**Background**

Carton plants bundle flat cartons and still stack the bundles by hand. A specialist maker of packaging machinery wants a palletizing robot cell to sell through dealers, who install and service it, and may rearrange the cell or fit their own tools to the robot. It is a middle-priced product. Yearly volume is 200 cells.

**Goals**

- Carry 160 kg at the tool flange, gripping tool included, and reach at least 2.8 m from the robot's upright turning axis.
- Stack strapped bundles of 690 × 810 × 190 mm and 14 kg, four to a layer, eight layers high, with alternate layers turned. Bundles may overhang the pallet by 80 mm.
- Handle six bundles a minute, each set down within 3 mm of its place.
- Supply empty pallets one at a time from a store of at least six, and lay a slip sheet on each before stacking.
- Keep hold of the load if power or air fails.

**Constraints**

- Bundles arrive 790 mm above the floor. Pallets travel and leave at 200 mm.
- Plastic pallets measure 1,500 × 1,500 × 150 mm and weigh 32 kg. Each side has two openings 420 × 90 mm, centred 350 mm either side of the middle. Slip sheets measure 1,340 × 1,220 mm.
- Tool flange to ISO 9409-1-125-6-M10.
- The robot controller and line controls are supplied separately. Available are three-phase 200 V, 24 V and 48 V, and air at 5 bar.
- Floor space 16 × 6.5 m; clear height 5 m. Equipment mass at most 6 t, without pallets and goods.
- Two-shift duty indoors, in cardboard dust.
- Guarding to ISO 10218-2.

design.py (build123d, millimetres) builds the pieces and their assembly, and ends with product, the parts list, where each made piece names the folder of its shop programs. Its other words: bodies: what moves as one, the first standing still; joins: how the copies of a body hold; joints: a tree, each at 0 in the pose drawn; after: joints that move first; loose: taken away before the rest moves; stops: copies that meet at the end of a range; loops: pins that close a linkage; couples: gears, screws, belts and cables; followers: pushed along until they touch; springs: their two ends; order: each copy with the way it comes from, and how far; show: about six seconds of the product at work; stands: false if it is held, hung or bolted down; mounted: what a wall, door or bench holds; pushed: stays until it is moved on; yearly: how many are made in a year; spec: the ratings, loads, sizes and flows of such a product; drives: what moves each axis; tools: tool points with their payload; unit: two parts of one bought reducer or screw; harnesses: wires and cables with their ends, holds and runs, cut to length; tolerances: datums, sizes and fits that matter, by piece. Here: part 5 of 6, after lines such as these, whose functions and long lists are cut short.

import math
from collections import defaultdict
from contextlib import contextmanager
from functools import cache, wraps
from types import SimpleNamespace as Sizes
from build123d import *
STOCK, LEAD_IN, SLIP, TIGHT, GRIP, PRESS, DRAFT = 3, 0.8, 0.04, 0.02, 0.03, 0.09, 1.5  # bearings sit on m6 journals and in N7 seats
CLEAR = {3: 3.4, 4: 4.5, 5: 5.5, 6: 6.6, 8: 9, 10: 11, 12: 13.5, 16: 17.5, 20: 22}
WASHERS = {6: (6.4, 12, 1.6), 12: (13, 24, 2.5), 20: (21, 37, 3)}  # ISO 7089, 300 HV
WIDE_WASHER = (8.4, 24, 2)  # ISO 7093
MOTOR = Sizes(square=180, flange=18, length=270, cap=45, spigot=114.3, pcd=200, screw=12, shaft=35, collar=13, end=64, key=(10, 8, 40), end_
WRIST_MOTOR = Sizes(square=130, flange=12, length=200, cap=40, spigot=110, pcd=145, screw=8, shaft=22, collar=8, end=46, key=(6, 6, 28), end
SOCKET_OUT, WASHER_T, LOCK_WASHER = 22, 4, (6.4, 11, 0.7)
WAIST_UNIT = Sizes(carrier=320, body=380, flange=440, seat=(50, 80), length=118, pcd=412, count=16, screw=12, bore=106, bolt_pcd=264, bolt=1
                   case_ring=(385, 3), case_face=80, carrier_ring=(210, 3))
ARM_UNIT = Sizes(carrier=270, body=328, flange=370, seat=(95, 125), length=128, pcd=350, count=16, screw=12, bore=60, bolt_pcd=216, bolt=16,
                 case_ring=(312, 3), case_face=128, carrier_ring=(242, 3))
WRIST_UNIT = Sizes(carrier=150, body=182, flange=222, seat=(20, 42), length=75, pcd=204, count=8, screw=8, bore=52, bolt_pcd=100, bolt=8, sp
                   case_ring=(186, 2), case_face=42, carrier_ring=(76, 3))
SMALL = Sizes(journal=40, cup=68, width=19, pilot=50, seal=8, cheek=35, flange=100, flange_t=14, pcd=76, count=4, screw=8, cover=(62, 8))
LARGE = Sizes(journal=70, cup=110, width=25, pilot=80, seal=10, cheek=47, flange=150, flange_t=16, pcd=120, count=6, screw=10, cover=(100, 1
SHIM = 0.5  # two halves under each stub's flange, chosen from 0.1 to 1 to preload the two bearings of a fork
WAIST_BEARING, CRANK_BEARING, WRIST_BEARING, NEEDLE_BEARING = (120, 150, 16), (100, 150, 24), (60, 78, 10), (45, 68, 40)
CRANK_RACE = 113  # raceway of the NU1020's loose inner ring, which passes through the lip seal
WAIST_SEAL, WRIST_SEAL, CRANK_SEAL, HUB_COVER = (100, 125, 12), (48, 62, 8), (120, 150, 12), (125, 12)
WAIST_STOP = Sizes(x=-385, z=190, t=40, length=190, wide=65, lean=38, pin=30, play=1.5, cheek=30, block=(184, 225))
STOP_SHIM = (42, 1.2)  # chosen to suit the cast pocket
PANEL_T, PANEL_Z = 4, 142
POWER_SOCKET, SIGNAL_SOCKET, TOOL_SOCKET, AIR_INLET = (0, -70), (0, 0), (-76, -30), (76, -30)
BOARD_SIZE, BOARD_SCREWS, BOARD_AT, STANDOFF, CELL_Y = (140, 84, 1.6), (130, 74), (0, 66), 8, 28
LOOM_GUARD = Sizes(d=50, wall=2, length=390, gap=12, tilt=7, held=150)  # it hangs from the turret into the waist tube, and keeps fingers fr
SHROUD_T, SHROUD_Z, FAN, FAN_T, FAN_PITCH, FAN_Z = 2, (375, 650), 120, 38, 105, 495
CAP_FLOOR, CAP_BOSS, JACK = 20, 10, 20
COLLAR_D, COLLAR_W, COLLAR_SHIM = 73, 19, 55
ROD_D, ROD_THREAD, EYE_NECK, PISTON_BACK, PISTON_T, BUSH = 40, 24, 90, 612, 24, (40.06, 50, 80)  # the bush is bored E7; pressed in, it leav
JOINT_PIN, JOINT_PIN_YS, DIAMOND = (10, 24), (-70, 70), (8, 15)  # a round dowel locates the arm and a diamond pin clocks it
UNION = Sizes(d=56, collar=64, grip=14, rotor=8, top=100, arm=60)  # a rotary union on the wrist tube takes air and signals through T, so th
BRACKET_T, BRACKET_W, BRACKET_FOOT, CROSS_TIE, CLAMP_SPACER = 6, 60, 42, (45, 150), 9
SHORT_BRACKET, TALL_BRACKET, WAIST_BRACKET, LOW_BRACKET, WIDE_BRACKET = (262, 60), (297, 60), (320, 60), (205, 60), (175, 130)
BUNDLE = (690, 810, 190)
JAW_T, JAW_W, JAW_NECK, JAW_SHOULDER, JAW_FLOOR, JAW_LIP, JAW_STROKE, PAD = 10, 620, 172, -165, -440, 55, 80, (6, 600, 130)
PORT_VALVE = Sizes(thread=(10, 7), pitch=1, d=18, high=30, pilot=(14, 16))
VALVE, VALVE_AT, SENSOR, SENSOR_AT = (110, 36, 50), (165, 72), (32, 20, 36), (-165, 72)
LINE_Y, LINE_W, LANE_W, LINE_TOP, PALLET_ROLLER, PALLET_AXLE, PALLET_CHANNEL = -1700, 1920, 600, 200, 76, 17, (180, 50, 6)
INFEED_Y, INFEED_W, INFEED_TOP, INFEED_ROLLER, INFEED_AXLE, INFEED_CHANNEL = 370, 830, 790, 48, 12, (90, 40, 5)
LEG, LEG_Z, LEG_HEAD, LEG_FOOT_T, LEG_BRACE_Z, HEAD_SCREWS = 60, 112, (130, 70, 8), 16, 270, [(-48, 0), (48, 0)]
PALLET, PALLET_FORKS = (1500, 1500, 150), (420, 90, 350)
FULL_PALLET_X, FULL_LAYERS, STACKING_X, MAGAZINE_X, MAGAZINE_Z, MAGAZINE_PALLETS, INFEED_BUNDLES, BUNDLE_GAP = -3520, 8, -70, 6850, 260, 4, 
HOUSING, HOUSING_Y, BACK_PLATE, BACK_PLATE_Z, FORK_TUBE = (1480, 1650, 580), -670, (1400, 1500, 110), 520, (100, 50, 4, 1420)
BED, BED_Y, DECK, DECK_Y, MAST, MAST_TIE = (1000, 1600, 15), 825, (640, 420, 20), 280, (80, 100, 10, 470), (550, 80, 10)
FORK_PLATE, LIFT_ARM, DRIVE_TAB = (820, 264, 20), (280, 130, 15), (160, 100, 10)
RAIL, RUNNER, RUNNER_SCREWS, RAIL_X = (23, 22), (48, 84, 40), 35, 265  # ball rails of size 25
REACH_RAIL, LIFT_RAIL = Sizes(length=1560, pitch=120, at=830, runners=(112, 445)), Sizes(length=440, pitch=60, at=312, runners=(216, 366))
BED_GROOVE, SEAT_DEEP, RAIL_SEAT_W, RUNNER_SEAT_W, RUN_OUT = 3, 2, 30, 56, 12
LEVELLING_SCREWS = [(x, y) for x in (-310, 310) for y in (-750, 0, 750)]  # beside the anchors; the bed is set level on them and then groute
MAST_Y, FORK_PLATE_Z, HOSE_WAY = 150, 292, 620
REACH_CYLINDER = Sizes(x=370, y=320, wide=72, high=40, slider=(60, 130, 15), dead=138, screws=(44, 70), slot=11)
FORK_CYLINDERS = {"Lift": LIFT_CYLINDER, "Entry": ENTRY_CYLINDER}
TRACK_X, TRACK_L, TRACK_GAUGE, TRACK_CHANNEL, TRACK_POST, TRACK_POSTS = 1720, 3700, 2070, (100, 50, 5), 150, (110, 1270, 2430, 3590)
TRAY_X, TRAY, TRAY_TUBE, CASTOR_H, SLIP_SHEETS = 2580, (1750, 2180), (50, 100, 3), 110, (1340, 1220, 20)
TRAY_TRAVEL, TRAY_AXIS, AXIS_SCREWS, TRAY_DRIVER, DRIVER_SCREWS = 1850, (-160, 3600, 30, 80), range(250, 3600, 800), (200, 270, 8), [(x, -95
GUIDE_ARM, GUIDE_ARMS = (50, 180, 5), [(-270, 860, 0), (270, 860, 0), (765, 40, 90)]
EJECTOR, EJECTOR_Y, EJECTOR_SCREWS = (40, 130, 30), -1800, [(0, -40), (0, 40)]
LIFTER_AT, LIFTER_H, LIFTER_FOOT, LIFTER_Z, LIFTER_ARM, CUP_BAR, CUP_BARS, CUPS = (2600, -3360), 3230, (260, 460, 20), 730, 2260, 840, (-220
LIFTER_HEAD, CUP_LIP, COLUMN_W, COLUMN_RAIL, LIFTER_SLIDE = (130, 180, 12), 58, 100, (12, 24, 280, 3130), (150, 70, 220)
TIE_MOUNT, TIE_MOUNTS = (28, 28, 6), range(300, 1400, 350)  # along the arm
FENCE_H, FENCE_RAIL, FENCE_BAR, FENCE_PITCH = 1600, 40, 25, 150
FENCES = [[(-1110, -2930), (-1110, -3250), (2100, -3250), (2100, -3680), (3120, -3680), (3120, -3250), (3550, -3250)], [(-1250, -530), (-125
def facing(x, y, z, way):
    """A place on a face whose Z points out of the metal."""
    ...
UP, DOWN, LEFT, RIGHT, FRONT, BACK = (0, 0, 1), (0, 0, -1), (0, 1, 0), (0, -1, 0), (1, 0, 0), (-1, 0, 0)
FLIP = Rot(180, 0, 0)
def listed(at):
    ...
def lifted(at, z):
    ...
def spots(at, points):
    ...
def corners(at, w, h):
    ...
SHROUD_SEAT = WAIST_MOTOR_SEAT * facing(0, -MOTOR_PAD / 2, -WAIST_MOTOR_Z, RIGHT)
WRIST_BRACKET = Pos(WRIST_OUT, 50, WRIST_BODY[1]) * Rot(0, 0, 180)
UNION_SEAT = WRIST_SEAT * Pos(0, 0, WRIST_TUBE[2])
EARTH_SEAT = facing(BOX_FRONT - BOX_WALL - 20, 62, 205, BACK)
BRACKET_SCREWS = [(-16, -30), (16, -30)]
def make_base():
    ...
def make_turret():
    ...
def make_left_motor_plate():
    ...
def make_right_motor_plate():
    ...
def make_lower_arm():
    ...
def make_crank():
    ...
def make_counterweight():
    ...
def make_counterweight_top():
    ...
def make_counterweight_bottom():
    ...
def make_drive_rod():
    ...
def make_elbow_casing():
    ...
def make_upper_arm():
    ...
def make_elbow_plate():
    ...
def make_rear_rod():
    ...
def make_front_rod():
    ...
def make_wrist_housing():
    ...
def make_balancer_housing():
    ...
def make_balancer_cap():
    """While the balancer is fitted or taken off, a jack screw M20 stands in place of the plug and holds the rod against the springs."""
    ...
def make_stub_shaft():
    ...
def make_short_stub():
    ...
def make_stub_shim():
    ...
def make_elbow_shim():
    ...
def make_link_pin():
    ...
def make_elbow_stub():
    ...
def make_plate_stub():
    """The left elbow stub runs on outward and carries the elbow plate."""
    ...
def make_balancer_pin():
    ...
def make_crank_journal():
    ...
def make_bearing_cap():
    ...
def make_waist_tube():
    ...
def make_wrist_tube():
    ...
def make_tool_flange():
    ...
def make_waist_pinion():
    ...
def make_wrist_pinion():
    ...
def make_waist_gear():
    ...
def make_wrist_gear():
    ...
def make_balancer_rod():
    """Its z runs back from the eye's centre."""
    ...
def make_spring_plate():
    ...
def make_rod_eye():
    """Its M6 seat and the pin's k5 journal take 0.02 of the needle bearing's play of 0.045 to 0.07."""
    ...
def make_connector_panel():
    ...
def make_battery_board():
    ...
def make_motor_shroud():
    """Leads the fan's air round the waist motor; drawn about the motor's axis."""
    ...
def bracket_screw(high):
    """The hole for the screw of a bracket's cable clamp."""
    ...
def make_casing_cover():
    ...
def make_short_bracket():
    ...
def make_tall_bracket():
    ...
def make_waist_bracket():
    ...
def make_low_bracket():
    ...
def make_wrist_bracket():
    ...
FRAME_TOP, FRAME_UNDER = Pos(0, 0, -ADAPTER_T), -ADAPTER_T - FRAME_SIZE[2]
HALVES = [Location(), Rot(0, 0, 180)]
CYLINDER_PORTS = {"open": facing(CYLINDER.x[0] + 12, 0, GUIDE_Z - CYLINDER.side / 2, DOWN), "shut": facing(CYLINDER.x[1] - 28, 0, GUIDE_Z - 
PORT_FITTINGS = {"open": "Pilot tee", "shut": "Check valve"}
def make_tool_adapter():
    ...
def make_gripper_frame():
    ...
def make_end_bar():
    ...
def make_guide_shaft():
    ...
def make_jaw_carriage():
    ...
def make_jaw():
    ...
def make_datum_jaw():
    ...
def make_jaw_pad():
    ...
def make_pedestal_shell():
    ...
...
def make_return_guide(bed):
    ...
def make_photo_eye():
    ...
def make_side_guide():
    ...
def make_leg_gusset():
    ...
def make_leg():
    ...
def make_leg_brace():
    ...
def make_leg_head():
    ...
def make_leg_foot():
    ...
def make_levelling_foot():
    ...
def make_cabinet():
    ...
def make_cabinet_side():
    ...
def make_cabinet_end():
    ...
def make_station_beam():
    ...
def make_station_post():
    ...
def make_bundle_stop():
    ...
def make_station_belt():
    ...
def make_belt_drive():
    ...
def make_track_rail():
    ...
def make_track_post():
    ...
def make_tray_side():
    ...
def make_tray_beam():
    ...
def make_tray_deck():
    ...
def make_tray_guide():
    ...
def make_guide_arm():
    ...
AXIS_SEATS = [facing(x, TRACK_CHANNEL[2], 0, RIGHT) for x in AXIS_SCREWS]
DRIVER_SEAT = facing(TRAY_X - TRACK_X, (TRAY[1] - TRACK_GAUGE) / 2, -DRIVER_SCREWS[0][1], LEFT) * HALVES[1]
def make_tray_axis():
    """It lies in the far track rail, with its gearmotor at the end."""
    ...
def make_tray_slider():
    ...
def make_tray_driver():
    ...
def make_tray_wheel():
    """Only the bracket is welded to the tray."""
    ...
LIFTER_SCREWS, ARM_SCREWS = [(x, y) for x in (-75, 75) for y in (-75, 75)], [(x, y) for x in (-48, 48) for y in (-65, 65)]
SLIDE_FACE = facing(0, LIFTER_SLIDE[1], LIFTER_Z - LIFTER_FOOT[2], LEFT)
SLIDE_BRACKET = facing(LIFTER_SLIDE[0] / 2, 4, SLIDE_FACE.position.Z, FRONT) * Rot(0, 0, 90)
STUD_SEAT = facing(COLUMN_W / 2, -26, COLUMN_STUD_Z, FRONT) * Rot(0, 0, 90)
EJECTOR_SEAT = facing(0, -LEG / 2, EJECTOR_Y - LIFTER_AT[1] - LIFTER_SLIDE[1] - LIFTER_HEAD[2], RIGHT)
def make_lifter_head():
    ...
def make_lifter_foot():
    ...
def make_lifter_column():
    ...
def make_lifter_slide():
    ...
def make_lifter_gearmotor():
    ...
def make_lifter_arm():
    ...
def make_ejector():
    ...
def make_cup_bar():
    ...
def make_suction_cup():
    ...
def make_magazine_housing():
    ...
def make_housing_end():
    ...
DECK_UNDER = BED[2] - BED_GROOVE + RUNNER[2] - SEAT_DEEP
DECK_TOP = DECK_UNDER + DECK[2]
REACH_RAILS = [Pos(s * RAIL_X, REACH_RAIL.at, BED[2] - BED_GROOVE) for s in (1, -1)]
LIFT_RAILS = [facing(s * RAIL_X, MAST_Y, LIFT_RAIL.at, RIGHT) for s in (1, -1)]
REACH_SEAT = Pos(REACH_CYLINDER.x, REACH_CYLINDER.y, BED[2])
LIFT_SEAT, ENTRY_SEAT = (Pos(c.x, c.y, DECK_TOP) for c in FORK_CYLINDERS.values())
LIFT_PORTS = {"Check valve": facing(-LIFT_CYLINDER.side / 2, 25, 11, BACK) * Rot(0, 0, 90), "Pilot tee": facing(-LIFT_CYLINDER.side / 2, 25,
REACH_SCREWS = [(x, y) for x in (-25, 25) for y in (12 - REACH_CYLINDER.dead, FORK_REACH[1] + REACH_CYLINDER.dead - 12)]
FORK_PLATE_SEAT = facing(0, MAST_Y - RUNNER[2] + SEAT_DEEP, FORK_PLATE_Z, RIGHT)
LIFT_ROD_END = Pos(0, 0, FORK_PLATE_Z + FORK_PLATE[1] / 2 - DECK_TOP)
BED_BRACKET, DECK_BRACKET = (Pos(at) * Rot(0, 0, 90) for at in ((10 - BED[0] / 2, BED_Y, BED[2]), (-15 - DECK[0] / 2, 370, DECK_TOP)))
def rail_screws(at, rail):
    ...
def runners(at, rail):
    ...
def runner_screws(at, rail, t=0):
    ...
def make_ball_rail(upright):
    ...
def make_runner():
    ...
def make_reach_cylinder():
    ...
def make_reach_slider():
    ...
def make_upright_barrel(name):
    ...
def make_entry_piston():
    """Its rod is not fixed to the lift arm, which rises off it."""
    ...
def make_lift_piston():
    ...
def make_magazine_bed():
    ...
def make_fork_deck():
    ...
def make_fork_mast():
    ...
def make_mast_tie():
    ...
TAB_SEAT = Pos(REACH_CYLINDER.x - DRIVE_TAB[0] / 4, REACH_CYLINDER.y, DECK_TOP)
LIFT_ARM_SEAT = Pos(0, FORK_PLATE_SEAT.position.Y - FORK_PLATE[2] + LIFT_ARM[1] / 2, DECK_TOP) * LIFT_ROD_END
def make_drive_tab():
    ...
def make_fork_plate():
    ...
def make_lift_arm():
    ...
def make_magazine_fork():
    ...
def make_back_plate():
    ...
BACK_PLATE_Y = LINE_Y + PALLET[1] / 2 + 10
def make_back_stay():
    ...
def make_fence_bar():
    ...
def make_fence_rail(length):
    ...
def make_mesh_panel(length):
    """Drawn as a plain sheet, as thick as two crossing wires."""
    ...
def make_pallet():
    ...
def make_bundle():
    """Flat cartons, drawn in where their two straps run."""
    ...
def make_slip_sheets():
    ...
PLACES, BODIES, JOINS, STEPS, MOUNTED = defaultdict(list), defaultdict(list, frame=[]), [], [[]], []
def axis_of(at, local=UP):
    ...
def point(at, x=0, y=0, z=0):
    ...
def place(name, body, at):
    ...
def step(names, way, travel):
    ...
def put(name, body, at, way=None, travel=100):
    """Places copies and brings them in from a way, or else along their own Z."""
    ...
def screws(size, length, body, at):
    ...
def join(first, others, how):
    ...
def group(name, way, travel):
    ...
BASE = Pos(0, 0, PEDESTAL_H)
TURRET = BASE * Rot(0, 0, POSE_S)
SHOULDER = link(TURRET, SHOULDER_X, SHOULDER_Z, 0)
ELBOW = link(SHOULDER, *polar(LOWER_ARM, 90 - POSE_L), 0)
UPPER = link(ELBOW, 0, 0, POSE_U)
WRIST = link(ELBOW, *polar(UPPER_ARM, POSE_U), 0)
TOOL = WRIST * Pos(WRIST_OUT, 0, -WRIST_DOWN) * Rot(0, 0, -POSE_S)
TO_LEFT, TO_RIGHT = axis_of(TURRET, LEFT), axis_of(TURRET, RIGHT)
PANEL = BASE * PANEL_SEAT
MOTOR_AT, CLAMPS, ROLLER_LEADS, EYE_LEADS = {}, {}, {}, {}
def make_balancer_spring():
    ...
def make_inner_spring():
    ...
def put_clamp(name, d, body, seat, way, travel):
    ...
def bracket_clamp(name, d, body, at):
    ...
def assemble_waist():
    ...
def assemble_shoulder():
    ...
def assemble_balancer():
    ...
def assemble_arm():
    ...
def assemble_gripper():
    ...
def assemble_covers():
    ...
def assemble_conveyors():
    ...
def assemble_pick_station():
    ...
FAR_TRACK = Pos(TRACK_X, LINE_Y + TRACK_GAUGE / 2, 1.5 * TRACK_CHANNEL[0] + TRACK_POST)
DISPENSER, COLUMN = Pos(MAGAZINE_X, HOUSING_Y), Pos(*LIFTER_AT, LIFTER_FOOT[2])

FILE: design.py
def assemble_sheet_station():
    high, wide, _ = TRACK_CHANNEL
    track_top, tops = 2 * high + TRACK_POST, []
    for at in (Pos(TRACK_X, LINE_Y + TRACK_GAUGE / 2), Pos(TRACK_X + TRACK_L, LINE_Y - TRACK_GAUGE / 2) * HALVES[1]):
        low = put("Track rail", "frame", lifted(at, high / 2))
        uprights = put("Track post", "frame", [at * Pos(x, wide / 2, high) for x in TRACK_POSTS])
        tops += put("Track rail", "frame", lifted(at, track_top - high / 2))
        join(uprights, low + tops[-1:], "weld")
        MOUNTED.extend(low)
    step(place("Tray axis", "frame", FAR_TRACK) + place("Tray slider", "tray", FAR_TRACK), LEFT, 60)
    web = [FAR_TRACK * a for a in lifted(AXIS_SEATS, TRACK_CHANNEL[2])]
    put("Wide washer M8", "frame", web, travel=20)
    screws(8, 20, "frame", lifted(web, WIDE_WASHER[2]))
    tray, (w, h, _) = Pos(TRAY_X, LINE_Y, track_top + CASTOR_H + TRAY_TUBE[1] / 2), TRAY_TUBE
    with group("sheet tray", UP, 200):
        beams = put("Tray beam", "tray", [tray * facing(x * (TRAY[0] - w) / 2, w - TRAY[1] / 2, 0, LEFT) for x in (-1, 0, 1)], UP)
        sides, decks = [], []
        for half in HALVES:
            at, y = tray * half, (TRAY[1] - w) / 2
            sides += put("Tray side", "tray", at * facing(-TRAY[0] / 2, y, 0, FRONT), axis_of(half, LEFT))
            wheels = put("Tray wheel", "tray", [at * Pos(x * (TRAY[0] / 2 - 200), y, -h / 2 - CASTOR_H) for x in (-1, 1)], DOWN)
            decks += put("Tray deck", "tray", at * Pos(0, TRAY[1] / 4 - 9, h / 2))
            join(sides[-1], beams + wheels + decks[-1:], "weld")
            join(decks[-1], beams + put("Tray guide", "tray", at * facing(30 - TRAY[0] / 2, SLIP_SHEETS[1] / 2 + 25, h / 2 + 18, FRONT), UP), "weld")
            join(decks[-1], put("Guide arm", "tray", [at * Pos(x, y, h / 2 + 3) * Rot(0, 0, turn) for x, y, turn in GUIDE_ARMS]), "weld")
        join(put("Tray driver", "tray", FAR_TRACK * DRIVER_SEAT), sides[0], "weld")
    screws(8, 20, "tray", spots(lifted(FAR_TRACK * DRIVER_SEAT, TRAY_DRIVER[2]), DRIVER_SCREWS))
    join(put("Slip sheets", "tray", lifted(tray, h / 2 + 3)), decks, "rests")


def assemble_lifter():
    column = COLUMN
    MOUNTED.extend(put("Lifter foot", "frame", Pos(*LIFTER_AT)))
    step(place("Lifter column", "frame", column) + place("Lifter gearmotor", "frame", lifted(column, LIFTER_H)) + place("Lifter slide", "lifter", column), UP, 100)
    screws(12, 30, "frame", spots(lifted(column, 15), LIFTER_SCREWS))
    put_clamp("column hoses", 12, "frame", column * STUD_SEAT * Pos(0, 0, 12) * FLIP, DOWN, 20)
    put("Low bracket", "lifter", column * SLIDE_BRACKET)
    screws(6, 16, "lifter", spots(lifted(column * SLIDE_BRACKET, BRACKET_T), BRACKET_SCREWS))
    bracket_clamp("slide hoses", 12, "lifter", column * SLIDE_BRACKET * bracket_screw(LOW_BRACKET[0]) * FLIP)
    root = column * SLIDE_FACE
    with group("suction head", LEFT, 50):
        head = put("Lifter head", "lifter", root)
        arm = put("Lifter arm", "lifter", lifted(root, LIFTER_HEAD[2]))
        z = LIFTER_Z - LEG / 2 - 20
        join(arm, head + put("Cup bar", "lifter", [facing(LIFTER_AT[0] - CUP_BAR / 2, y, z, FRONT) for y in CUP_BARS], DOWN), "weld")
        put("Suction cup", "lifter", [facing(LIFTER_AT[0] + x, y, z - 20, DOWN) for x in CUPS for y in CUP_BARS])
        put("Nyloc nut M8", "lifter", [Pos(LIFTER_AT[0] + x, y, z + 20) for x in CUPS for y in CUP_BARS])
        ejector = root * Pos(0, 0, LIFTER_HEAD[2]) * EJECTOR_SEAT
        put("Ejector", "lifter", ejector)
        join(put("Tie mount", "lifter", [Pos(LIFTER_AT[0], LIFTER_AT[1] + y, LIFTER_Z + LEG / 2) for y in TIE_MOUNTS]), arm, "glue")
        screws(4, 35, "lifter", spots(lifted(ejector, EJECTOR[2]), EJECTOR_SCREWS))
    screws(10, 25, "lifter", spots(lifted(root, LIFTER_HEAD[2]), ARM_SCREWS))


def in_dispenser(at):
    return [DISPENSER * a for a in listed(at)]


def fit_rails(name, seats, rail, on, moves):
    """The runners are slid on from the end, once the rail is screwed down."""
    for at in in_dispenser(seats):
        put(f"{name} rail", on, at)
        screws(6, 20, on, rail_screws(lifted(at, RAIL[1] - 9), rail))
        for runner in runners(at, rail):
            put(f"{name} runner", moves, runner, axis_of(at, LEFT), rail.length)


def assemble_magazine():
    at, (length, deep, high), reach, mast_face = DISPENSER, HOUSING, REACH_CYLINDER, MAST_Y - SEAT_DEEP
    MOUNTED.extend(put("Magazine bed", "frame", at * Pos(0, BED_Y)))
    put("Set screw M12x20", "frame", spots(at * Pos(0, BED_Y, 20), LEVELLING_SCREWS), travel=30)
    fit_rails("Reach", REACH_RAILS, REACH_RAIL, "frame", "fork carriage")
    step(place("Reach cylinder", "frame", at * REACH_SEAT) + place("Reach slider", "fork carriage", at * REACH_SEAT), UP, 100)
    feet = spots(lifted(at * REACH_SEAT, reach.high - SLIP), REACH_SCREWS)
    put("Washer M6", "frame", feet, travel=20)
    screws(6, 50, "frame", lifted(feet, WASHERS[6][2]))
    with group("fork carriage", UP, 100):
        deck = put("Fork deck", "fork carriage", at * Pos(0, DECK_Y, DECK_UNDER))
        masts = put("Fork mast", "fork carriage", [at * Pos(s * RAIL_X, mast_face + MAST[1] / 2, DECK_TOP) for s in (1, -1)])
        join(put("Mast tie", "fork carriage", at * facing(0, mast_face + MAST[1], DECK_TOP + MAST[3] - MAST_TIE[1] / 2 - 10, LEFT)), masts, "weld")
        join(deck, masts + put("Drive tab", "fork carriage", at * TAB_SEAT), "weld")
        for (name, c), seat, moves in zip(FORK_CYLINDERS.items(), (LIFT_SEAT, ENTRY_SEAT), ("forks", "entry piston")):
            step(place(f"{name} barrel", "fork carriage", at * seat) + place(f"{name} piston", moves, at * seat), UP, 100)
            screws(*c.screw, "fork carriage", corners(at * seat * facing(0, 0, -DECK[2], DOWN), c.screws, c.screws))
        for fitting, port in LIFT_PORTS.items():
            put(fitting, "fork carriage", at * LIFT_SEAT * port, travel=30)
    screws(6, 25, "fork carriage", in_dispenser(runner_screws(REACH_RAILS, REACH_RAIL, DECK[2] - SEAT_DEEP)))
    screws(6, 20, "fork carriage", corners(at * Pos(reach.x, reach.y, DECK_TOP + DRIVE_TAB[2]), *reach.screws))
    fit_rails("Lift", LIFT_RAILS, LIFT_RAIL, "fork carriage", "forks")
    for name, body, seat, turn in (("bed hoses", "frame", at * BED_BRACKET, 0), ("deck hoses", "fork carriage", at * DECK_BRACKET, 180)):
        put("Short bracket", body, seat)
        screws(6, 16, body, spots(lifted(seat, BRACKET_T), BRACKET_SCREWS))
        bracket_clamp(name, 18, body, seat * bracket_screw(SHORT_BRACKET[0]) * Rot(0, turn, 0))
    fork_z = MAGAZINE_Z + (PALLET[2] + PALLET_FORKS[1] - FORK_TUBE[1]) / 2
    with group("forks", RIGHT, 200):
        beam_plate = put("Fork plate", "forks", at * FORK_PLATE_SEAT)
        forks = put("Magazine fork", "forks", [at * FORK_PLATE_SEAT * Pos(s * PALLET_FORKS[2], fork_z - FORK_PLATE_Z, FORK_PLATE[2]) for s in (1, -1)])
        join(beam_plate, forks + put("Lift arm", "forks", at * LIFT_ARM_SEAT), "weld")
    screws(6, 25, "forks", in_dispenser(runner_screws(LIFT_RAILS, LIFT_RAIL, FORK_PLATE[2] - SEAT_DEEP)))
    screws(12, 30, "forks", lifted(at * LIFT_SEAT * LIFT_ROD_END, LIFT_ARM[2]))
    with group("magazine housing", UP, 600):
        housing = put("Magazine housing", "frame", at)
        join(housing, put("Housing end", "frame", [at * Pos(0, deep / 2) * half * facing(length / 2, 0, high / 2, FRONT) for half in HALVES]), "weld")
        stays = put("Back stay", "frame", [facing(MAGAZINE_X + x, BACK_PLATE_Y + 5, high, FRONT) for x in (-688, 680)], UP)
        join(stays, housing + put("Back plate", "frame", Pos(MAGAZINE_X, BACK_PLATE_Y, BACK_PLATE_Z), RIGHT), "weld")
    MOUNTED.extend(housing)


def assemble_fences():
    for posts_at in FENCES:
        last = None
        for a, b in zip(posts_at, posts_at[1:]):
            length = round(math.dist(a, b))
            way = tuple((q - p) // length for p, q in zip(a, b)) + (0,)
            rails = [facing(*a, z, way) * Pos(0, 0, -FENCE_RAIL / 2) for z in (FENCE_RAIL / 2, FENCE_H - FENCE_RAIL / 2)]
            gaps, ends = round(length / FENCE_PITCH), b == posts_at[-1]
            pitch = (length - FENCE_RAIL * ends) / gaps
            low = put(f"Fence rail {length}", "frame", rails[0], UP)
            bars = put("Fence bar", "frame", [Pos(a[0] + way[0] * k * pitch, a[1] + way[1] * k * pitch, FENCE_RAIL) for k in range(gaps + ends)])
            top = put(f"Fence rail {length}", "frame", rails[1], UP)
            join(bars, low + top, "weld")
            mesh_at = facing((a[0] + b[0]) / 2, (a[1] + b[1]) / 2, FENCE_H / 2, (way[1], -way[0], 0)) * Pos(0, 0, FENCE_BAR / 2)
            join(put(f"Mesh panel {length}", "frame", mesh_at), bars[1:], "weld")  # it ends short of the corner's bar
            for one, other in zip(last or [], low + top):
                join(one, other, "weld")
            last = low + top
            MOUNTED.extend(low)


def under(name, x, half):
    """The rollers of that name within half of x."""
    return [f"{name}-{k + 1}" for k, at in enumerate(PLACES[name]) if abs(at.position.X - x) < half]


def layer_places(x, k):
    return corners(Pos(x, LINE_Y, LINE_TOP + PALLET[2] + k * BUNDLE[2]) * Rot(0, 0, 90 * (k % 2)), BUNDLE[0] + BUNDLE_GAP, BUNDLE[1] + BUNDLE_GAP)


def load_cell():
    stack = [put("Pallet", "stack", Pos(MAGAZINE_X, LINE_Y, MAGAZINE_Z + k * PALLET[2]), RIGHT, PALLET[1]) for k in range(MAGAZINE_PALLETS)]
    for lower, upper in zip(stack, stack[1:]):
        join(upper, lower, "rests")
    for x, layers, roller in ((FULL_PALLET_X, FULL_LAYERS, "Lane roller"), (STACKING_X, 1, "Pallet roller")):
        pallet = put("Pallet", "frame", Pos(x, LINE_Y, LINE_TOP))
        join(pallet, under(roller, x, PALLET[0] / 2), "rests")
        below = [(pallet[0], Location())]
        for k in range(layers):
            layer = list(zip(put("Bundle", "frame", layer_places(x, k)), layer_places(x, k)))
            for name, at in layer:
                join(name, min(below, key=lambda b: (b[1].position - at.position).length)[0], "rests")
            below = layer
    for x in INFEED_BUNDLES:
        join(put("Bundle", "frame", Pos(x, INFEED_Y, INFEED_TOP)), under("Infeed roller", x, BUNDLE[0] / 2 - 5), "rests")
    put("Bundle", "bundle", lifted(TOOL, JAW_FLOOR), RIGHT, BUNDLE[1])


assemble_pick_station()
assemble_waist()
assemble_shoulder()
assemble_balancer()
assemble_arm()
assemble_gripper()
assemble_covers()
assemble_magazine()
assemble_conveyors()
assemble_sheet_station()
assemble_lifter()
assemble_fences()
load_cell()


def copies(name, shape):
    return [at * shape for at in PLACES[name]]


if __name__ == "__main__":
    assembly = Compound(children=[
        *copies("Station post", make_station_post()),  # Station post
        *copies("Station beam", make_station_beam()),  # Station beam
        *copies("Leg head", make_leg_head()),  # Leg head
        *copies("Cabinet", make_cabinet()),  # Cabinet
        *copies("Cabinet side", make_cabinet_side()),  # Cabinet side
        *copies("Cabinet end", make_cabinet_end()),  # Cabinet end
        *copies("Station belt", make_station_belt()),  # Station belt
        *copies("Belt drive", make_belt_drive()),  # Belt drive
        *copies("Bundle stop", make_bundle_stop()),  # Bundle stop
        *copies("Screw M8x20", make_screw(8, 20)),  # Screw M8x20
        *copies("Pedestal foot", make_pedestal_foot()),  # Pedestal foot
        *copies("Pedestal shell", make_pedestal_shell()),  # Pedestal shell
        *copies("Pedestal hatch shell", make_pedestal_hatch_shell()),  # Pedestal hatch shell
        *copies("Pedestal hatch", make_pedestal_hatch()),  # Pedestal hatch
        *copies("Pedestal top", make_pedestal_top()),  # Pedestal top
        *copies("Turret", make_turret()),  # Turret
        *copies("Waist seal", make_ring(*WAIST_SEAL)),  # Waist seal
        *copies("Bearing 6824 outer ring", make_bearing_ring(WAIST_BEARING, outer=True)),  # Bearing 6824 outer ring
        *copies("Bearing 6824 inner ring", make_bearing_ring(WAIST_BEARING, outer=False)),  # Bearing 6824 inner ring
        *copies("Waist reducer case", make_reducer_case("Waist")),  # Waist reducer case
        *copies("Waist reducer carrier", make_reducer_carrier("Waist")),  # Waist reducer carrier
        *copies("Waist reducer main bearing", make_reducer_main_bearing("Waist")),  # Waist reducer main bearing
        *copies("Waist reducer seal", make_reducer_seal("Waist")),  # Waist reducer seal
        *copies("Waist reducer disc", make_reducer_disc("Waist")),  # Waist reducer disc
        *copies("Waist reducer crankshaft", make_reducer_crankshaft("Waist")),  # Waist reducer crankshaft
        *copies("Waist reducer input", make_reducer_input("Waist")),  # Waist reducer input
        *copies("O-ring 385x3", make_o_ring(385, 3)),  # O-ring 385x3
        *copies("O-ring 118x3", make_o_ring(118, 3)),  # O-ring 118x3
        *copies("O-ring 210x3", make_o_ring(*WAIST_UNIT.carrier_ring)),  # O-ring 210x3
        *copies("Waist gear", make_waist_gear()),  # Waist gear
        *copies("Screw M8x25", make_screw(8, 25)),  # Screw M8x25
        *copies("Screw M12x50", make_screw(12, 50)),  # Screw M12x50
        *copies("Base", make_base()),  # Base
        *copies("Stop lever", make_stop_lever()),  # Stop lever
        *copies("Stop pin", make_stop_pin()),  # Stop pin
        *copies("Shim 30", make_ring(WAIST_STOP.pin + 0.2, *STOP_SHIM)),  # Shim 30
        *copies("Drain plug", make_plug(16, 12, 19, 8)),  # Drain plug
        *copies("Washer M20", make_ring(*WASHERS[20])),  # Washer M20
        *copies("Screw M16x70", make_screw(16, 70)),  # Screw M16x70
        *copies("Waist tube", make_waist_tube()),  # Waist tube
        *copies("Screw M20x70", make_screw(20, 70)),  # Screw M20x70
        *copies("Earth lock washer", make_ring(*LOCK_WASHER)),  # Earth lock washer
        *copies("Screw M6x10", make_screw(6, 10)),  # Screw M6x10
        *copies("Clamp nut", make_nut(10, 16, 5)),  # Clamp nut
        *copies("Screw M10x16", make_screw(10, 16)),  # Screw M10x16
        *copies("Hex screw M10x80", make_hex_screw(80)),  # Hex screw M10x80
        *copies("Short bracket", make_short_bracket()),  # Short bracket
        *copies("Waist bracket", make_waist_bracket()),  # Waist bracket
        *copies("Screw M6x16", make_screw(6, 16)),  # Screw M6x16
        *copies("Tall bracket", make_tall_bracket()),  # Tall bracket
        *copies("Low bracket", make_low_bracket()),  # Low bracket
        *copies("Cable clamp 31", make_cable_clamp(31)),  # Cable clamp 31
        *copies("Cable clamp 23", make_cable_clamp(23)),  # Cable clamp 23
        *copies("Cable clamp 50", make_cable_clamp(LOOM_GUARD.d)),  # Cable clamp 50
        *copies("Loom guard", make_loom_guard()),  # Loom guard
        *copies("Clamp spacer", make_ring(10.5, 18, CLAMP_SPACER)),  # Clamp spacer
        *copies("Grease plug", make_plug(10, 10, 14, 6)),  # Grease plug
        *copies("Stop pad", make_stop_pad()),  # Stop pad
        *copies("Thin stop pad", make_thin_stop_pad()),  # Thin stop pad
        *copies("Buffer", make_buffer()),  # Buffer
        *copies("Eye bolt", make_eye_bolt()),  # Eye bolt
        *copies("Hoist ring", make_hoist_ring()),  # Hoist ring
        *copies("Screw M16x25", make_screw(16, 25)),  # Screw M16x25
        *copies("Motor housing", make_motor_housing("Motor")),  # Motor housing
        *copies("Motor stator", make_motor_stator("Motor")),  # Motor stator
        *copies("Motor brake", make_motor_brake("Motor")),  # Motor brake
        *copies("Motor encoder", make_motor_encoder("Motor")),  # Motor encoder
        *copies("Motor bearing", make_motor_bearing("Motor")),  # Motor bearing
        *copies("Motor rotor", make_motor_rotor("Motor")),  # Motor rotor
        *copies("Waist pinion", make_waist_pinion()),  # Waist pinion
        *copies("Shaft washer 35", make_ring(CLEAR[8], MOTOR.shaft + 10, WASHER_T)),  # Shaft washer 35
        *copies("Screw M12x35", make_screw(12, 35)),  # Screw M12x35
        *copies("Motor shroud", make_motor_shroud()),  # Motor shroud
        *copies("Fan", make_fan()),  # Fan
        *copies("Screw M4x45", make_screw(4, 45)),  # Screw M4x45
        *copies("Nyloc nut M4", make_nut(4, 7, 3.2, 1.8)),  # Nyloc nut M4
        *copies("Screw M6x12", make_screw(6, 12)),  # Screw M6x12
        *copies("Lower arm", make_lower_arm()),  # Lower arm
        *copies("End cover", make_ring(0, *HUB_COVER)),  # End cover
        *copies("Crank seal", make_ring(*CRANK_SEAL)),  # Crank seal
        *copies("Grease nipple M10", make_plug(10, 5.5, 11, 3, 7)),  # Grease nipple M10
        *copies("Bearing NU1020 outer ring", make_bearing_ring(CRANK_BEARING, outer=True, race=CRANK_RACE)),  # Bearing NU1020 outer ring
        *copies("Bearing NU1020 inner ring", make_bearing_ring(CRANK_BEARING, outer=False, race=CRANK_RACE)),  # Bearing NU1020 inner ring
        *copies("Cable clamp 15", make_cable_clamp(15)),  # Cable clamp 15
        *copies("Hex screw M10x70", make_hex_screw(70)),  # Hex screw M10x70
        *copies("Hex screw M10x120", make_hex_screw(120)),  # Hex screw M10x120
        *copies("Balancer housing", make_balancer_housing()),  # Balancer housing
        *copies("Rod bush", make_ring(*BUSH)),  # Rod bush
        *copies("Bearing 32008 outer ring", make_taper_ring(large=False, cup=True)),  # Bearing 32008 outer ring
        *copies("Bearing 32008 inner ring", make_taper_ring(large=False, cup=False)),  # Bearing 32008 inner ring
        *copies("Shim 45", make_ring(NEEDLE_BEARING[0] + 0.2, COLLAR_SHIM - 0.2, SHIM)),  # Shim 45
        *copies("Lip seal 50", make_ring(SMALL.pilot, SMALL.cup, SMALL.seal)),  # Lip seal 50
        *copies("Balancer spring", make_balancer_spring()),  # Balancer spring
        *copies("Inner spring", make_inner_spring()),  # Inner spring
        *copies("Grease nipple", make_plug(6, 5.5, 7, 3, 7)),  # Grease nipple
        *copies("Jack plug", make_plug(JACK, 14, 27, 6)),  # Jack plug
        *copies("Balancer rod", make_balancer_rod()),  # Balancer rod
        *copies("Spring plate", make_spring_plate()),  # Spring plate
        *copies("Rod eye", make_rod_eye()),  # Rod eye
        *copies("Bearing NA6909 outer ring", make_bearing_ring(NEEDLE_BEARING, outer=True)),  # Bearing NA6909 outer ring
        *copies("Bearing NA6909 inner ring", make_bearing_ring(NEEDLE_BEARING, outer=False)),  # Bearing NA6909 inner ring
        *copies("Balancer cap", make_balancer_cap()),  # Balancer cap
        *copies("Screw M10x35", make_screw(10, 35)),  # Screw M10x35
        *copies("Pin collar", make_pin_collar()),  # Pin collar
        *copies("Balancer pin", make_balancer_pin()),  # Balancer pin
        *copies("Crank", make_crank()),  # Crank
        *copies("Crank journal", make_crank_journal()),  # Crank journal
        *copies("Arm reducer case", make_reducer_case("Arm")),  # Arm reducer case
        *copies("Arm reducer carrier", make_reducer_carrier("Arm")),  # Arm reducer carrier
        *copies("Arm reducer main bearing", make_reducer_main_bearing("Arm")),  # Arm reducer main bearing
        *copies("Arm reducer seal", make_reducer_seal("Arm")),  # Arm reducer seal
        *copies("Arm reducer disc", make_reducer_disc("Arm")),  # Arm reducer disc
        *copies("Arm reducer crankshaft", make_reducer_crankshaft("Arm")),  # Arm reducer crankshaft
        *copies("O-ring 312x3", make_o_ring(312, 3)),  # O-ring 312x3
        *copies("O-ring 242x3", make_o_ring(*ARM_UNIT.carrier_ring)),  # O-ring 242x3
        *copies("Screw M16x130", make_screw(16, 130)),  # Screw M16x130
        *copies("Left motor plate", make_left_motor_plate()),  # Left motor plate
        *copies("Screw M12x65", make_screw(12, 65)),  # Screw M12x65
        *copies("Right motor plate", make_right_motor_plate()),  # Right motor plate
        *copies("Screw M10x25", make_screw(10, 25)),  # Screw M10x25
        *copies("Long motor housing", make_motor_housing("Long motor")),  # Long motor housing
        *copies("Long motor stator", make_motor_stator("Long motor")),  # Long motor stator
        *copies("Long motor brake", make_motor_brake("Long motor")),  # Long motor brake
        *copies("Long motor encoder", make_motor_encoder("Long motor")),  # Long motor encoder
        *copies("Long motor bearing", make_motor_bearing("Long motor")),  # Long motor bearing
        *copies("Long motor rotor", make_motor_rotor("Long motor")),  # Long motor rotor
        *copies("Arm reducer input", make_reducer_input("Arm")),  # Arm reducer input
        *copies("Screw M8x100", make_screw(8, 100)),  # Screw M8x100
        *copies("Stub shim", make_stub_shim()),  # Stub shim
        *copies("Short stub", make_short_stub()),  # Short stub
        *copies("Elbow casing", make_elbow_casing()),  # Elbow casing
        *copies("Dowel", make_ring(0, *JOINT_PIN)),  # Dowel
        *copies("Diamond pin", make_diamond_pin()),  # Diamond pin
        *copies("Washer M6", make_ring(*WASHERS[6])),  # Washer M6
        *copies("Wide washer M8", make_ring(*WIDE_WASHER)),  # Wide washer M8
        *copies("Upper arm", make_upper_arm()),  # Upper arm
        *copies("Washer M12", make_ring(*WASHERS[12])),  # Washer M12
        *copies("End cover 100", make_ring(0, *LARGE.cover)),  # End cover 100
        *copies("End cover 62", make_ring(0, *SMALL.cover)),  # End cover 62
        *copies("Elbow shim", make_elbow_shim()),  # Elbow shim
        *copies("Casing cover", make_casing_cover()),  # Casing cover
        *copies("Bearing 32014 outer ring", make_taper_ring(large=True, cup=True)),  # Bearing 32014 outer ring
        *copies("Bearing 32014 inner ring", make_taper_ring(large=True, cup=False)),  # Bearing 32014 inner ring
        *copies("Lip seal 80", make_ring(LARGE.pilot, LARGE.cup, LARGE.seal)),  # Lip seal 80
        *copies("Plate stub", make_plate_stub()),  # Plate stub
        *copies("Elbow stub", make_elbow_stub()),  # Elbow stub
        *copies("Drive rod", make_drive_rod()),  # Drive rod
        *copies("Stub shaft", make_stub_shaft()),  # Stub shaft
        *copies("Counterweight", make_counterweight()),  # Counterweight
        *copies("Counterweight top", make_counterweight_top()),  # Counterweight top
        *copies("Counterweight bottom", make_counterweight_bottom()),  # Counterweight bottom
        *copies("Elbow plate", make_elbow_plate()),  # Elbow plate
        *copies("Lock nut", make_lock_nut()),  # Lock nut
        *copies("Bearing cap", make_bearing_cap()),  # Bearing cap
        *copies("Screw M5x12", make_screw(5, 12)),  # Screw M5x12
        *copies("Wrist housing", make_wrist_housing()),  # Wrist housing
        *copies("Wrist seal", make_ring(*WRIST_SEAL)),  # Wrist seal
        *copies("Bearing 6812 outer ring", make_bearing_ring(WRIST_BEARING, outer=True)),  # Bearing 6812 outer ring
        *copies("Bearing 6812 inner ring", make_bearing_ring(WRIST_BEARING, outer=False)),  # Bearing 6812 inner ring
        *copies("Wrist reducer case", make_reducer_case("Wrist")),  # Wrist reducer case
        *copies("Wrist reducer carrier", make_reducer_carrier("Wrist")),  # Wrist reducer carrier
        *copies("Wrist reducer main bearing", make_reducer_main_bearing("Wrist")),  # Wrist reducer main bearing
        *copies("Wrist reducer seal", make_reducer_seal("Wrist")),  # Wrist reducer seal
        *copies("Wrist reducer disc", make_reducer_disc("Wrist")),  # Wrist reducer disc
        *copies("Wrist reducer crankshaft", make_reducer_crankshaft("Wrist")),  # Wrist reducer crankshaft
        *copies("Wrist reducer input", make_reducer_input("Wrist")),  # Wrist reducer input
        *copies("O-ring 186x2", make_o_ring(186, 2)),  # O-ring 186x2

        *copies("O-ring 76x3", make_o_ring(*WRIST_UNIT.carrier_ring)),  # O-ring 76x3
        *copies("Wrist gear", make_wrist_gear()),  # Wrist gear
        *copies("Screw M8x40", make_screw(8, 40)),  # Screw M8x40
        *copies("Tool flange", make_tool_flange()),  # Tool flange
        *copies("Wrist tube", make_wrist_tube()),  # Wrist tube
        *copies("Screw M8x30", make_screw(8, 30)),  # Screw M8x30
        *copies("Wrist bracket", make_wrist_bracket()),  # Wrist bracket
        *copies("Union rotor", make_union_rotor()),  # Union rotor
        *copies("Union stator", make_union_stator()),  # Union stator
        *copies("Set screw M5x8", make_set_screw(5, 8)),  # Set screw M5x8
        *copies("Wrist motor housing", make_motor_housing("Wrist motor")),  # Wrist motor housing
        *copies("Wrist motor stator", make_motor_stator("Wrist motor")),  # Wrist motor stator
        *copies("Wrist motor brake", make_motor_brake("Wrist motor")),  # Wrist motor brake
        *copies("Wrist motor encoder", make_motor_encoder("Wrist motor")),  # Wrist motor encoder
        *copies("Wrist motor bearing", make_motor_bearing("Wrist motor")),  # Wrist motor bearing
        *copies("Wrist motor rotor", make_motor_rotor("Wrist motor")),  # Wrist motor rotor
        *copies("O-ring 114x3", make_o_ring(114, 3)),  # O-ring 114x3
        *copies("Wrist pinion", make_wrist_pinion()),  # Wrist pinion
        *copies("Shaft washer 22", make_ring(CLEAR[6], WRIST_MOTOR.shaft + 10, WASHER_T)),  # Shaft washer 22
        *copies("Screw M6x20", make_screw(6, 20)),  # Screw M6x20
        *copies("Rear rod", make_rear_rod()),  # Rear rod
        *copies("Link pin", make_link_pin()),  # Link pin
        *copies("Front rod", make_front_rod()),  # Front rod
        *copies("Tool adapter", make_tool_adapter()),  # Tool adapter
        *copies("Gripper frame", make_gripper_frame()),  # Gripper frame
        *copies("Cylinder barrel", make_cylinder_barrel("front jaw")),  # Cylinder barrel
        *copies("Cylinder piston", make_cylinder_piston("front jaw")),  # Cylinder piston
        *copies("Datum cylinder barrel", make_cylinder_barrel("rear jaw")),  # Datum cylinder barrel
        *copies("Datum cylinder piston", make_cylinder_piston("rear jaw")),  # Datum cylinder piston
        *copies("Floating joint", make_floating_joint()),  # Floating joint
        *copies("Screw M6x25", make_screw(6, 25)),  # Screw M6x25
        *copies("Valve", make_valve()),  # Valve
        *copies("Check valve", make_port_fitting(PORT_VALVE.d)),  # Check valve
        *copies("Pilot tee", make_port_fitting(12)),  # Pilot tee
        *copies("Bundle sensor", make_bundle_sensor()),  # Bundle sensor
        *copies("Screw M4x25", make_screw(4, 25)),  # Screw M4x25
        *copies("Cable clamp 12", make_cable_clamp(12)),  # Cable clamp 12
        *copies("Cable clamp 18", make_cable_clamp(18)),  # Cable clamp 18
        *copies("Hex screw M10x130", make_hex_screw(130)),  # Hex screw M10x130
        *copies("Jaw carriage", make_jaw_carriage()),  # Jaw carriage
        *copies("Guide bush", make_guide_bush()),  # Guide bush
        *copies("Screw M10x65", make_screw(10, 65)),  # Screw M10x65
        *copies("Jaw", make_jaw()),  # Jaw
        *copies("Datum jaw", make_datum_jaw()),  # Datum jaw
        *copies("Jaw pad", make_jaw_pad()),  # Jaw pad
        *copies("Guide shaft", make_guide_shaft()),  # Guide shaft
        *copies("End bar", make_end_bar()),  # End bar
        *copies("Screw M10x60", make_screw(10, 60)),  # Screw M10x60
        *copies("Connector panel", make_connector_panel()),  # Connector panel
        *copies("Standoff", make_ring(3, 4.2, STANDOFF)),  # Standoff
        *copies("Battery board", make_battery_board()),  # Battery board
        *copies("Screw M3x6", make_screw(3, 6)),  # Screw M3x6
        *copies("Power socket", make_base_socket("Power socket")),  # Power socket
        *copies("Screw M4x10", make_screw(4, 10)),  # Screw M4x10
        *copies("Signal socket", make_base_socket("Signal socket")),  # Signal socket
        *copies("Tool socket", make_plug(12, 14, 18, 4, 12)),  # Tool socket
        *copies("Air inlet", make_plug(12, 14, 17, 8, 8)),  # Air inlet
        *copies("Panel nut", make_nut(12, 18, 6)),  # Panel nut
        *copies("Lane rail", make_lane_rail()),  # Lane rail
        *copies("Lane roller", make_roller(PALLET_ROLLER, PALLET_AXLE, LANE_W)),  # Lane roller
        *copies("Line rail", make_line_rail()),  # Line rail
        *copies("Pallet roller", make_roller(PALLET_ROLLER, PALLET_AXLE, LINE_W)),  # Pallet roller
        *copies("Magazine rail", make_magazine_rail()),  # Magazine rail
        *copies("Levelling foot", make_levelling_foot()),  # Levelling foot
        *copies("Foot nut", make_nut(16, 24, 8)),  # Foot nut
        *copies("Leg foot", make_leg_foot()),  # Leg foot
        *copies("Leg", make_leg()),  # Leg
        *copies("Leg brace", make_leg_brace()),  # Leg brace
        *copies("Infeed rail", make_infeed_rail()),  # Infeed rail
        *copies("Infeed roller", make_roller(INFEED_ROLLER, INFEED_AXLE, INFEED_W)),  # Infeed roller
        *copies("Nyloc nut M8", make_nut(8, 13, 6.8, 2.4)),  # Nyloc nut M8
        *copies("Short infeed rail", make_short_infeed_rail()),  # Short infeed rail
        *copies("Lane drive roller", make_roller(PALLET_ROLLER, PALLET_AXLE, LANE_W, driven=True)),  # Lane drive roller
        *copies("Pallet drive roller", make_roller(PALLET_ROLLER, PALLET_AXLE, LINE_W, driven=True)),  # Pallet drive roller
        *copies("Infeed drive roller", make_roller(INFEED_ROLLER, INFEED_AXLE, INFEED_W, driven=True)),  # Infeed drive roller
        *copies("Axle nut M16", make_nut(16, 24, 8)),  # Axle nut M16
        *copies("Axle nut M12", make_nut(12, 18, 6)),  # Axle nut M12
        *copies("Nyloc nut M10", make_nut(10, 16, 8.4, 3)),  # Nyloc nut M10
        *copies("Chain tensioner 08B", make_idler("08B", sprung=True)),  # Chain tensioner 08B
        *copies("Chain idler 08B", make_idler("08B")),  # Chain idler 08B
        *copies("Chain tensioner 06B", make_idler("06B", sprung=True)),  # Chain tensioner 06B
        *copies("Chain idler 06B", make_idler("06B")),  # Chain idler 06B
        *copies("Lane chain", make_chain("Lane")),  # Lane chain
        *copies("Lane chain guard", make_chain_guard("Lane")),  # Lane chain guard
        *copies("Lane return guide", make_return_guide("Lane")),  # Lane return guide
        *copies("Line chain", make_chain("Line")),  # Line chain
        *copies("Line chain guard", make_chain_guard("Line")),  # Line chain guard
        *copies("Line return guide", make_return_guide("Line")),  # Line return guide
        *copies("Magazine chain", make_chain("Magazine")),  # Magazine chain
        *copies("Magazine chain guard", make_chain_guard("Magazine")),  # Magazine chain guard
        *copies("Magazine return guide", make_return_guide("Magazine")),  # Magazine return guide
        *copies("Infeed chain", make_chain("Infeed")),  # Infeed chain
        *copies("Infeed chain guard", make_chain_guard("Infeed")),  # Infeed chain guard
        *copies("Infeed return guide", make_return_guide("Infeed")),  # Infeed return guide
        *copies("Short infeed chain", make_chain("Short infeed")),  # Short infeed chain
        *copies("Short infeed chain guard", make_chain_guard("Short infeed")),  # Short infeed chain guard
        *copies("Short infeed return guide", make_return_guide("Short infeed")),  # Short infeed return guide
        *copies("Photo eye", make_photo_eye()),  # Photo eye
        *copies("Side guide", make_side_guide()),  # Side guide
        *copies("Leg gusset", make_leg_gusset()),  # Leg gusset
        *copies("Track rail", make_track_rail()),  # Track rail
        *copies("Track post", make_track_post()),  # Track post
        *copies("Tray beam", make_tray_beam()),  # Tray beam
        *copies("Tray side", make_tray_side()),  # Tray side
        *copies("Tray wheel", make_tray_wheel()),  # Tray wheel
        *copies("Tray deck", make_tray_deck()),  # Tray deck
        *copies("Tray guide", make_tray_guide()),  # Tray guide
        *copies("Guide arm", make_guide_arm()),  # Guide arm
        *copies("Tray axis", make_tray_axis()),  # Tray axis
        *copies("Tray slider", make_tray_slider()),  # Tray slider
        *copies("Tray driver", make_tray_driver()),  # Tray driver
        *copies("Slip sheets", make_slip_sheets()),  # Slip sheets
        *copies("Lifter foot", make_lifter_foot()),  # Lifter foot
        *copies("Lifter column", make_lifter_column()),  # Lifter column
        *copies("Lifter slide", make_lifter_slide()),  # Lifter slide
        *copies("Lifter gearmotor", make_lifter_gearmotor()),  # Lifter gearmotor
        *copies("Screw M12x30", make_screw(12, 30)),  # Screw M12x30
        *copies("Lifter head", make_lifter_head()),  # Lifter head
        *copies("Lifter arm", make_lifter_arm()),  # Lifter arm
        *copies("Cup bar", make_cup_bar()),  # Cup bar
        *copies("Suction cup", make_suction_cup()),  # Suction cup
        *copies("Ejector", make_ejector()),  # Ejector
        *copies("Tie mount", make_tie_mount()),  # Tie mount
        *copies("Screw M4x35", make_screw(4, 35)),  # Screw M4x35
        *copies("Magazine bed", make_magazine_bed()),  # Magazine bed
        *copies("Set screw M12x20", make_set_screw(12, 20)),  # Set screw M12x20
        *copies("Reach rail", make_ball_rail(upright=False)),  # Reach rail
        *copies("Reach runner", make_runner()),  # Reach runner
        *copies("Reach cylinder", make_reach_cylinder()),  # Reach cylinder
        *copies("Reach slider", make_reach_slider()),  # Reach slider
        *copies("Screw M6x50", make_screw(6, 50)),  # Screw M6x50
        *copies("Fork deck", make_fork_deck()),  # Fork deck
        *copies("Fork mast", make_fork_mast()),  # Fork mast
        *copies("Mast tie", make_mast_tie()),  # Mast tie
        *copies("Drive tab", make_drive_tab()),  # Drive tab
        *copies("Lift rail", make_ball_rail(upright=True)),  # Lift rail
        *copies("Lift runner", make_runner()),  # Lift runner
        *copies("Lift barrel", make_upright_barrel("Lift")),  # Lift barrel
        *copies("Lift piston", make_lift_piston()),  # Lift piston
        *copies("Entry barrel", make_upright_barrel("Entry")),  # Entry barrel
        *copies("Entry piston", make_entry_piston()),  # Entry piston
        *copies("Fork plate", make_fork_plate()),  # Fork plate
        *copies("Lift arm", make_lift_arm()),  # Lift arm
        *copies("Magazine housing", make_magazine_housing()),  # Magazine housing
        *copies("Housing end", make_housing_end()),  # Housing end
        *copies("Magazine fork", make_magazine_fork()),  # Magazine fork
        *copies("Back plate", make_back_plate()),  # Back plate
        *copies("Back stay", make_back_stay()),  # Back stay
        *copies("Pallet", make_pallet()),  # Pallet
        *copies("Fence rail 320", make_fence_rail(320)),  # Fence rail 320
        *copies("Fence bar", make_fence_bar()),  # Fence bar
        *copies("Fence rail 3210", make_fence_rail(3210)),  # Fence rail 3210
        *copies("Fence rail 430", make_fence_rail(430)),  # Fence rail 430
        *copies("Fence rail 1020", make_fence_rail(1020)),  # Fence rail 1020
        *copies("Fence rail 2400", make_fence_rail(2400)),  # Fence rail 2400
        *copies("Fence rail 5100", make_fence_rail(5100)),  # Fence rail 5100
        *copies("Fence rail 700", make_fence_rail(700)),  # Fence rail 700
        *copies("Mesh panel 320", make_mesh_panel(320)),  # Mesh panel 320
        *copies("Mesh panel 3210", make_mesh_panel(3210)),  # Mesh panel 3210
        *copies("Mesh panel 430", make_mesh_panel(430)),  # Mesh panel 430
        *copies("Mesh panel 1020", make_mesh_panel(1020)),  # Mesh panel 1020
        *copies("Mesh panel 2400", make_mesh_panel(2400)),  # Mesh panel 2400
        *copies("Mesh panel 5100", make_mesh_panel(5100)),  # Mesh panel 5100
        *copies("Mesh panel 700", make_mesh_panel(700)),  # Mesh panel 700
        *copies("Bundle", make_bundle()),  # Bundle
    ])


# The controller's cabinet is left out. It holds the breaker and fuses, the servo drivers, the brake outputs and the contactors that the stop buttons open.
#   Power socket:   200 V three-phase from the drivers to motors S, L, U (10 mm2 on 70 A contacts; 30 to 36 A r.m.s., up to 90 A for a second) and T (1.5 mm2, 9 A), each with its earth;
#                   24 V from four brake outputs (0.8 A each), without which the brakes close; 24 V for the waist motor's fan (0.3 A);
#                   the base's earth alone on the leading PE contact
#   Signal socket:  5 V, 0.5 A and four screened data pairs, through the battery board, to the encoders; each screen has its own pin all the way; the board adds 3.6 V from its cell
#   Tool socket:    24 V, 0.2 A, two outputs for the gripper's valves, and inputs from its bundle sensor and its pressure switch, which stops the robot under 4 bar
#   Air inlet:      5 bar to the valves, and from each to both sides of its jaw's cylinder; without current their springs keep the jaws shut, and without air the check valves
# The line's cabinet is left out as well. The leads of the drive rollers and of the belt's, the tray's and the lifter's motors (48 V, each with its driver built in), the end switches
# and the ejector (24 V), and the hoses of the ejector and the magazine (5 bar), go on to it. The fork lift's valve there is a 5/3 that vents both sides in its middle position, so that the cylinder's check valve shuts.

ENCODER_PLUGS = {"S": "J1", "L": "J2", "U": "J3", "T": "J4"}
MOTOR_COPIES = {"S": "Motor housing-1", "L": "Long motor housing-1", "U": "Motor housing-2", "T": "Wrist motor housing-1"}
MOTOR_LEADS = {"S": ("M40 6", "10 mm2 PTFE", 30), "L": ("M40 6", "10 mm2 PTFE", 36), "U": ("M40 6", "10 mm2 PTFE", 33), "T": ("M23 6", "1.5 mm2", 9)}  # amps at the joint's rated torque
PHASES = (("U", "red"), ("V", "white"), ("W", "blue"))
ARM_R, PE_PIN = 8, 27


def encoder_nets(axis):
    return ["+5V", "GND", f"{axis}_DATA+", f"{axis}_DATA-", "VBAT", "GND", f"{axis}_SCREEN"]


SIGNAL_NETS = ["+5V", "GND"] + [net for axis in ENCODER_PLUGS for net in encoder_nets(axis) if net.startswith(f"{axis}_")]


def end(copy, by, at, **more):
    return {"on": copy, "by": by, "at": point(at), "out": axis_of(at), **more}


def panel_end(copy, by, at, deep, **more):
    return end("Connector panel-1", by, PANEL * Pos(*at, -deep) * FLIP, drawn=copy, **more)


def tie(copy, frame, at, along):
    return {"tie": copy, "at": point(frame, *at), "along": axis_of(frame, along)}


def cable(kind, d, first, second, nets, amps, pin=1):
    colours = ("brown", "white", "blue", "black", "grey", "pink")
    cores = [[net, str(pin + k), str(pin + k), *(("screen", 0) if "SCREEN" in net else (colours[k], amps))] for k, net in enumerate(nets)]
    return {"kind": kind, "d": d, "from": first, "to": second, "cores": cores}


def hose(first, second):
    return {"kind": "PU hose 6x4", "d": 6, "from": first, "to": second}


def tool_cable(first, second):
    return cable("6x0.25 robot cable", 5.6, first, second, ["+24V", "GRIP", "0V", "BUNDLE", "DATUM", "AIR_OK"], 0.2)


def signal_cable(first, one, other, pin=1):
    return cable("4x0.25 robot cable", 4.8, first, "line", ["+24V", one, "0V", other], 0.1, pin)


def covered(cover, *via):
    return {"via": list(via), "cover": cover}


def valve_port(x, y=0):
    return TOOL * facing(VALVE_AT[0] + x, VALVE_AT[1] + y, FRAME_UNDER - VALVE[2], DOWN)


def arm_harness():
    ends = {"power": panel_end("Power socket-1", f"heavy-duty {PE_PIN}", POWER_SOCKET, 12, amps=70, mm2=10, keyed="coding pins", fitted_in_place=True),  # its crimp contacts click in once the loom is threaded
            "tool": panel_end("Tool socket-1", "M12 8", TOOL_SOCKET, 14 - PANEL_T), "air": end("Air inlet-1", "fitting", PANEL * Pos(*AIR_INLET, PANEL_T - 14) * FLIP),
            "earth": {"on": "Screw M6x10-1", "by": "ring M6", "at": point(BASE * EARTH_SEAT), "out": list(DOWN), "row": list(BACK)},
            "fan": end("Fan-1", "JST XH 2", TURRET * SHROUD_SEAT * facing(FAN / 2, FAN_Z + 30, FAN_T / 2, FRONT), row=list(UP)),
            "slip ring": end("Union stator-1", "M8 6", WRIST * UNION_SEAT * Pos(0, 12, UNION.top)), "union": end("Union stator-1", "fitting", WRIST * UNION_SEAT * Pos(0, -12, UNION.top))}
    wires = [["FAN+", "power.25", "fan.1", "AWG22 flex red", 0.3], ["FAN-", "power.26", "fan.2", "AWG22 flex black", 0.3], ["PE", f"power.{PE_PIN}", "earth.1", "10 mm2 PTFE flex 600 V green-yellow"]]
    cables = [tool_cable("tool", "slip ring"), hose("air", "union")]
    for k, (axis, copy) in enumerate(MOTOR_COPIES.items()):
        sockets, (plug, size, amps) = motor_layout(MOTORS[copy.split(" housing")[0]]), MOTOR_LEADS[axis]
        ends[f"{axis} power"] = end(copy, plug, MOTOR_AT[axis] * sockets.power, keyed=f"marked {axis}")
        ends[f"{axis} encoder"] = end(copy, "M17 7", MOTOR_AT[axis] * sockets.signal, keyed=f"marked {axis}")
        ends[f"{axis} board"] = {"board": "Battery board-1", "ref": ENCODER_PLUGS[axis], "keyed": f"marked {axis}"}
        cores = [(f"{axis}_{phase}", 4 * k + n, f"{size} flex 600 V {colour}", amps) for n, (phase, colour) in enumerate(PHASES, 1)]
        cores += [("PE", 4 * k + 4, f"{size} flex 600 V green-yellow"), (f"{axis}_BRAKE", 17 + k, "0.5 mm2 flex yellow", 0.8), (f"{axis}_BRAKE_0V", 21 + k, "0.5 mm2 flex black", 0.8)]
        wires += [[net, f"power.{pin}", f"{axis} power.{n}", *wire] for n, (net, pin, *wire) in enumerate(cores, 1)]
        cables.append(cable("6x0.25 screened robot cable", 6.1, f"{axis} board", f"{axis} encoder", encoder_nets(axis), 0.15))
    wrist, half = WRIST_BRACKET.position, BRACKET_T / 2
    holds = {**{name: clamp for name, clamp in CLAMPS.items() if "hoses" not in name and name != "gripper"},
             "wrist": tie("Wrist bracket-1", WRIST, (wrist.X - CROSS_TIE[0], wrist.Y - half - ARM_R, wrist.Z + CROSS_TIE[1]), FRONT),
             "left": {"at": point(TURRET, 230, 400, 590), "along": axis_of(TURRET, (0.6, 0.8, 0))},
             "right": {"at": point(TURRET, 165, -360, 610), "along": TO_RIGHT}}
    runs = [covered("sleeve", "power", 280, "base"), ["power", 190, point(BASE, -436, 76, 110), "earth"],
            *[[name, 295, point(BASE, -420, y, 90), "base"] for name, y in (("tool", 70), ("air", -70))],
            *[[f"{axis} board", 305, point(BASE, -430, 45 - 26 * k, 115), "base"] for k, axis in enumerate(ENCODER_PLUGS)],
            # Through the waist the wires stand loose and greased, so that each twists by itself over 620 along the axis: 290 degrees a metre. They fill a ninth of the tube,
            # and two fifths of the guard.
            ["base", 925, point(BASE, -90, 0, 35), point(BASE, -5, 5, 120), point(TURRET, -9, 12, 320), point(TURRET, 16, 12, 520), "turret"],
            covered("sleeve", "turret", 215, point(TURRET, 45, 50, 770), "left branch"), covered("conduit 17", "left branch", 440, point(TURRET, 70, 140, 575), point(TURRET, 160, 245, 590), "left"),
            covered("sleeve", "turret", 290, point(TURRET, 70, -25, 765), point(TURRET, 120, -45, 700), "conduit"), covered("conduit 23", "conduit", 270, "right"),
            covered("sleeve", "left", 235, "L power"), ["left", 215, "L encoder"],
            covered("sleeve", "right", 265, "U power"), ["right", 295, "U encoder"],
            covered("sleeve", "right", 365, point(TURRET, 45, -490, 605), "S power"), ["right", 280, point(TURRET, 75, -455, 615), "S encoder"],
            covered("sleeve", "right", 230, point(TURRET, 130, -400, 550), "fan"),
            covered("sleeve", "turret", 200, point(TURRET, 72, 28, 755), "shoulder", 560, point(SHOULDER, -5, 25, -125), point(SHOULDER, 0, 20, 10), "lower root", 675, "lower tip",
                    640, point(ELBOW, 30, 0, 10), "upper root", 1025, point(UPPER, 820, 0, 80), "upper tip", 485, point(WRIST, 10, 0, -10), "wrist"),
            covered("sleeve", "wrist", 430, point(WRIST, 400, 40, 20), point(WRIST, 490, -25, 20), "T power"),
            ["wrist", 380, point(WRIST, 390, 35, 35), point(WRIST, 460, -20, 30), "T encoder"],
            ["wrist", 330, point(WRIST, 350, 25, 75), point(WRIST, 300, 12, 110), "slip ring"], ["wrist", 310, point(WRIST, 350, 10, 55), point(WRIST, 295, -12, 70), "union"]]
    return {"name": "Arm", "after": "Union stator-1", "ends": ends, "holds": holds, "runs": runs, "wires": wires, "cables": cables}


def tool_harness():
    """From the union's rotor down through the wrist tube; it turns with the gripper."""
    rotor = lambda by, x: end("Union rotor-1", by, WRIST * UNION_SEAT * facing(x, 0, 0, DOWN))
    ends = {"slip ring": rotor("lead", -7), "union": rotor("fitting", 7), "valve": end("Valve-1", "M8 6", valve_port(-15)), "supply": end("Valve-1", "fitting", valve_port(4))}
    holds = {"tube": {"at": point(WRIST * UNION_SEAT, z=-70), "along": list(DOWN)}, "gripper": CLAMPS["gripper"]}
    runs = [["slip ring", 73, "tube"], ["union", 73, "tube"], ["tube", 340, point(TOOL, 0, 0, -70), "gripper"], ["gripper", 190, point(TOOL, VALVE_AT[0] + 5, VALVE_AT[1] - 45, -185), "valve"], ["gripper", 135, "supply"]]
    return {"name": "Tool", "after": "@gripper", "ends": ends, "holds": holds, "runs": runs, "cables": [tool_cable("slip ring", "valve"), hose("union", "supply")]}


def port_end(k, side, at):
    return end(f"{PORT_FITTINGS[side]}-{k + 1}", "fitting", TOOL * HALVES[k] * CYLINDER_PORTS[side] * at)


def pilot_hose(k):
    ends = {side: port_end(k, side, facing(PORT_VALVE.pilot[0], 0, PORT_VALVE.pilot[1], FRONT)) for side in CYLINDER_PORTS}
    return {"name": f"Pilot hose {k + 1}", "after": f"Check valve-{k + 1}", "ends": ends, "runs": [["open", 95, "shut"]], "cables": [hose("open", "shut")]}


def jaw_ends(k):
    """The valve's two outlets for a cylinder, and the fittings in the cylinder's two ports."""
    ends = {}
    for side, outlet in (("open", 24), ("shut", 44)):
        ends[f"{side} outlet"] = end("Valve-1", "fitting", valve_port(outlet, 18 * k - 9))
        ends[f"{side} port"] = port_end(k, side, Pos(0, 0, PORT_VALVE.high))
    return ends


def to_line(at):
    return {"by": "open", "at": point(at), "out": axis_of(at)}


def tail(name, copy, by, at, line, way=(170,), to=None):
    """A lead or hose that goes on to the line's cabinet."""
    return {"name": name, "after": copy, "ends": {"unit": end(copy, by, at), "line": to_line(to or at * Pos(0, 0, 165) * FLIP)}, "runs": [["unit", *way, "line"]], "cables": [line]}
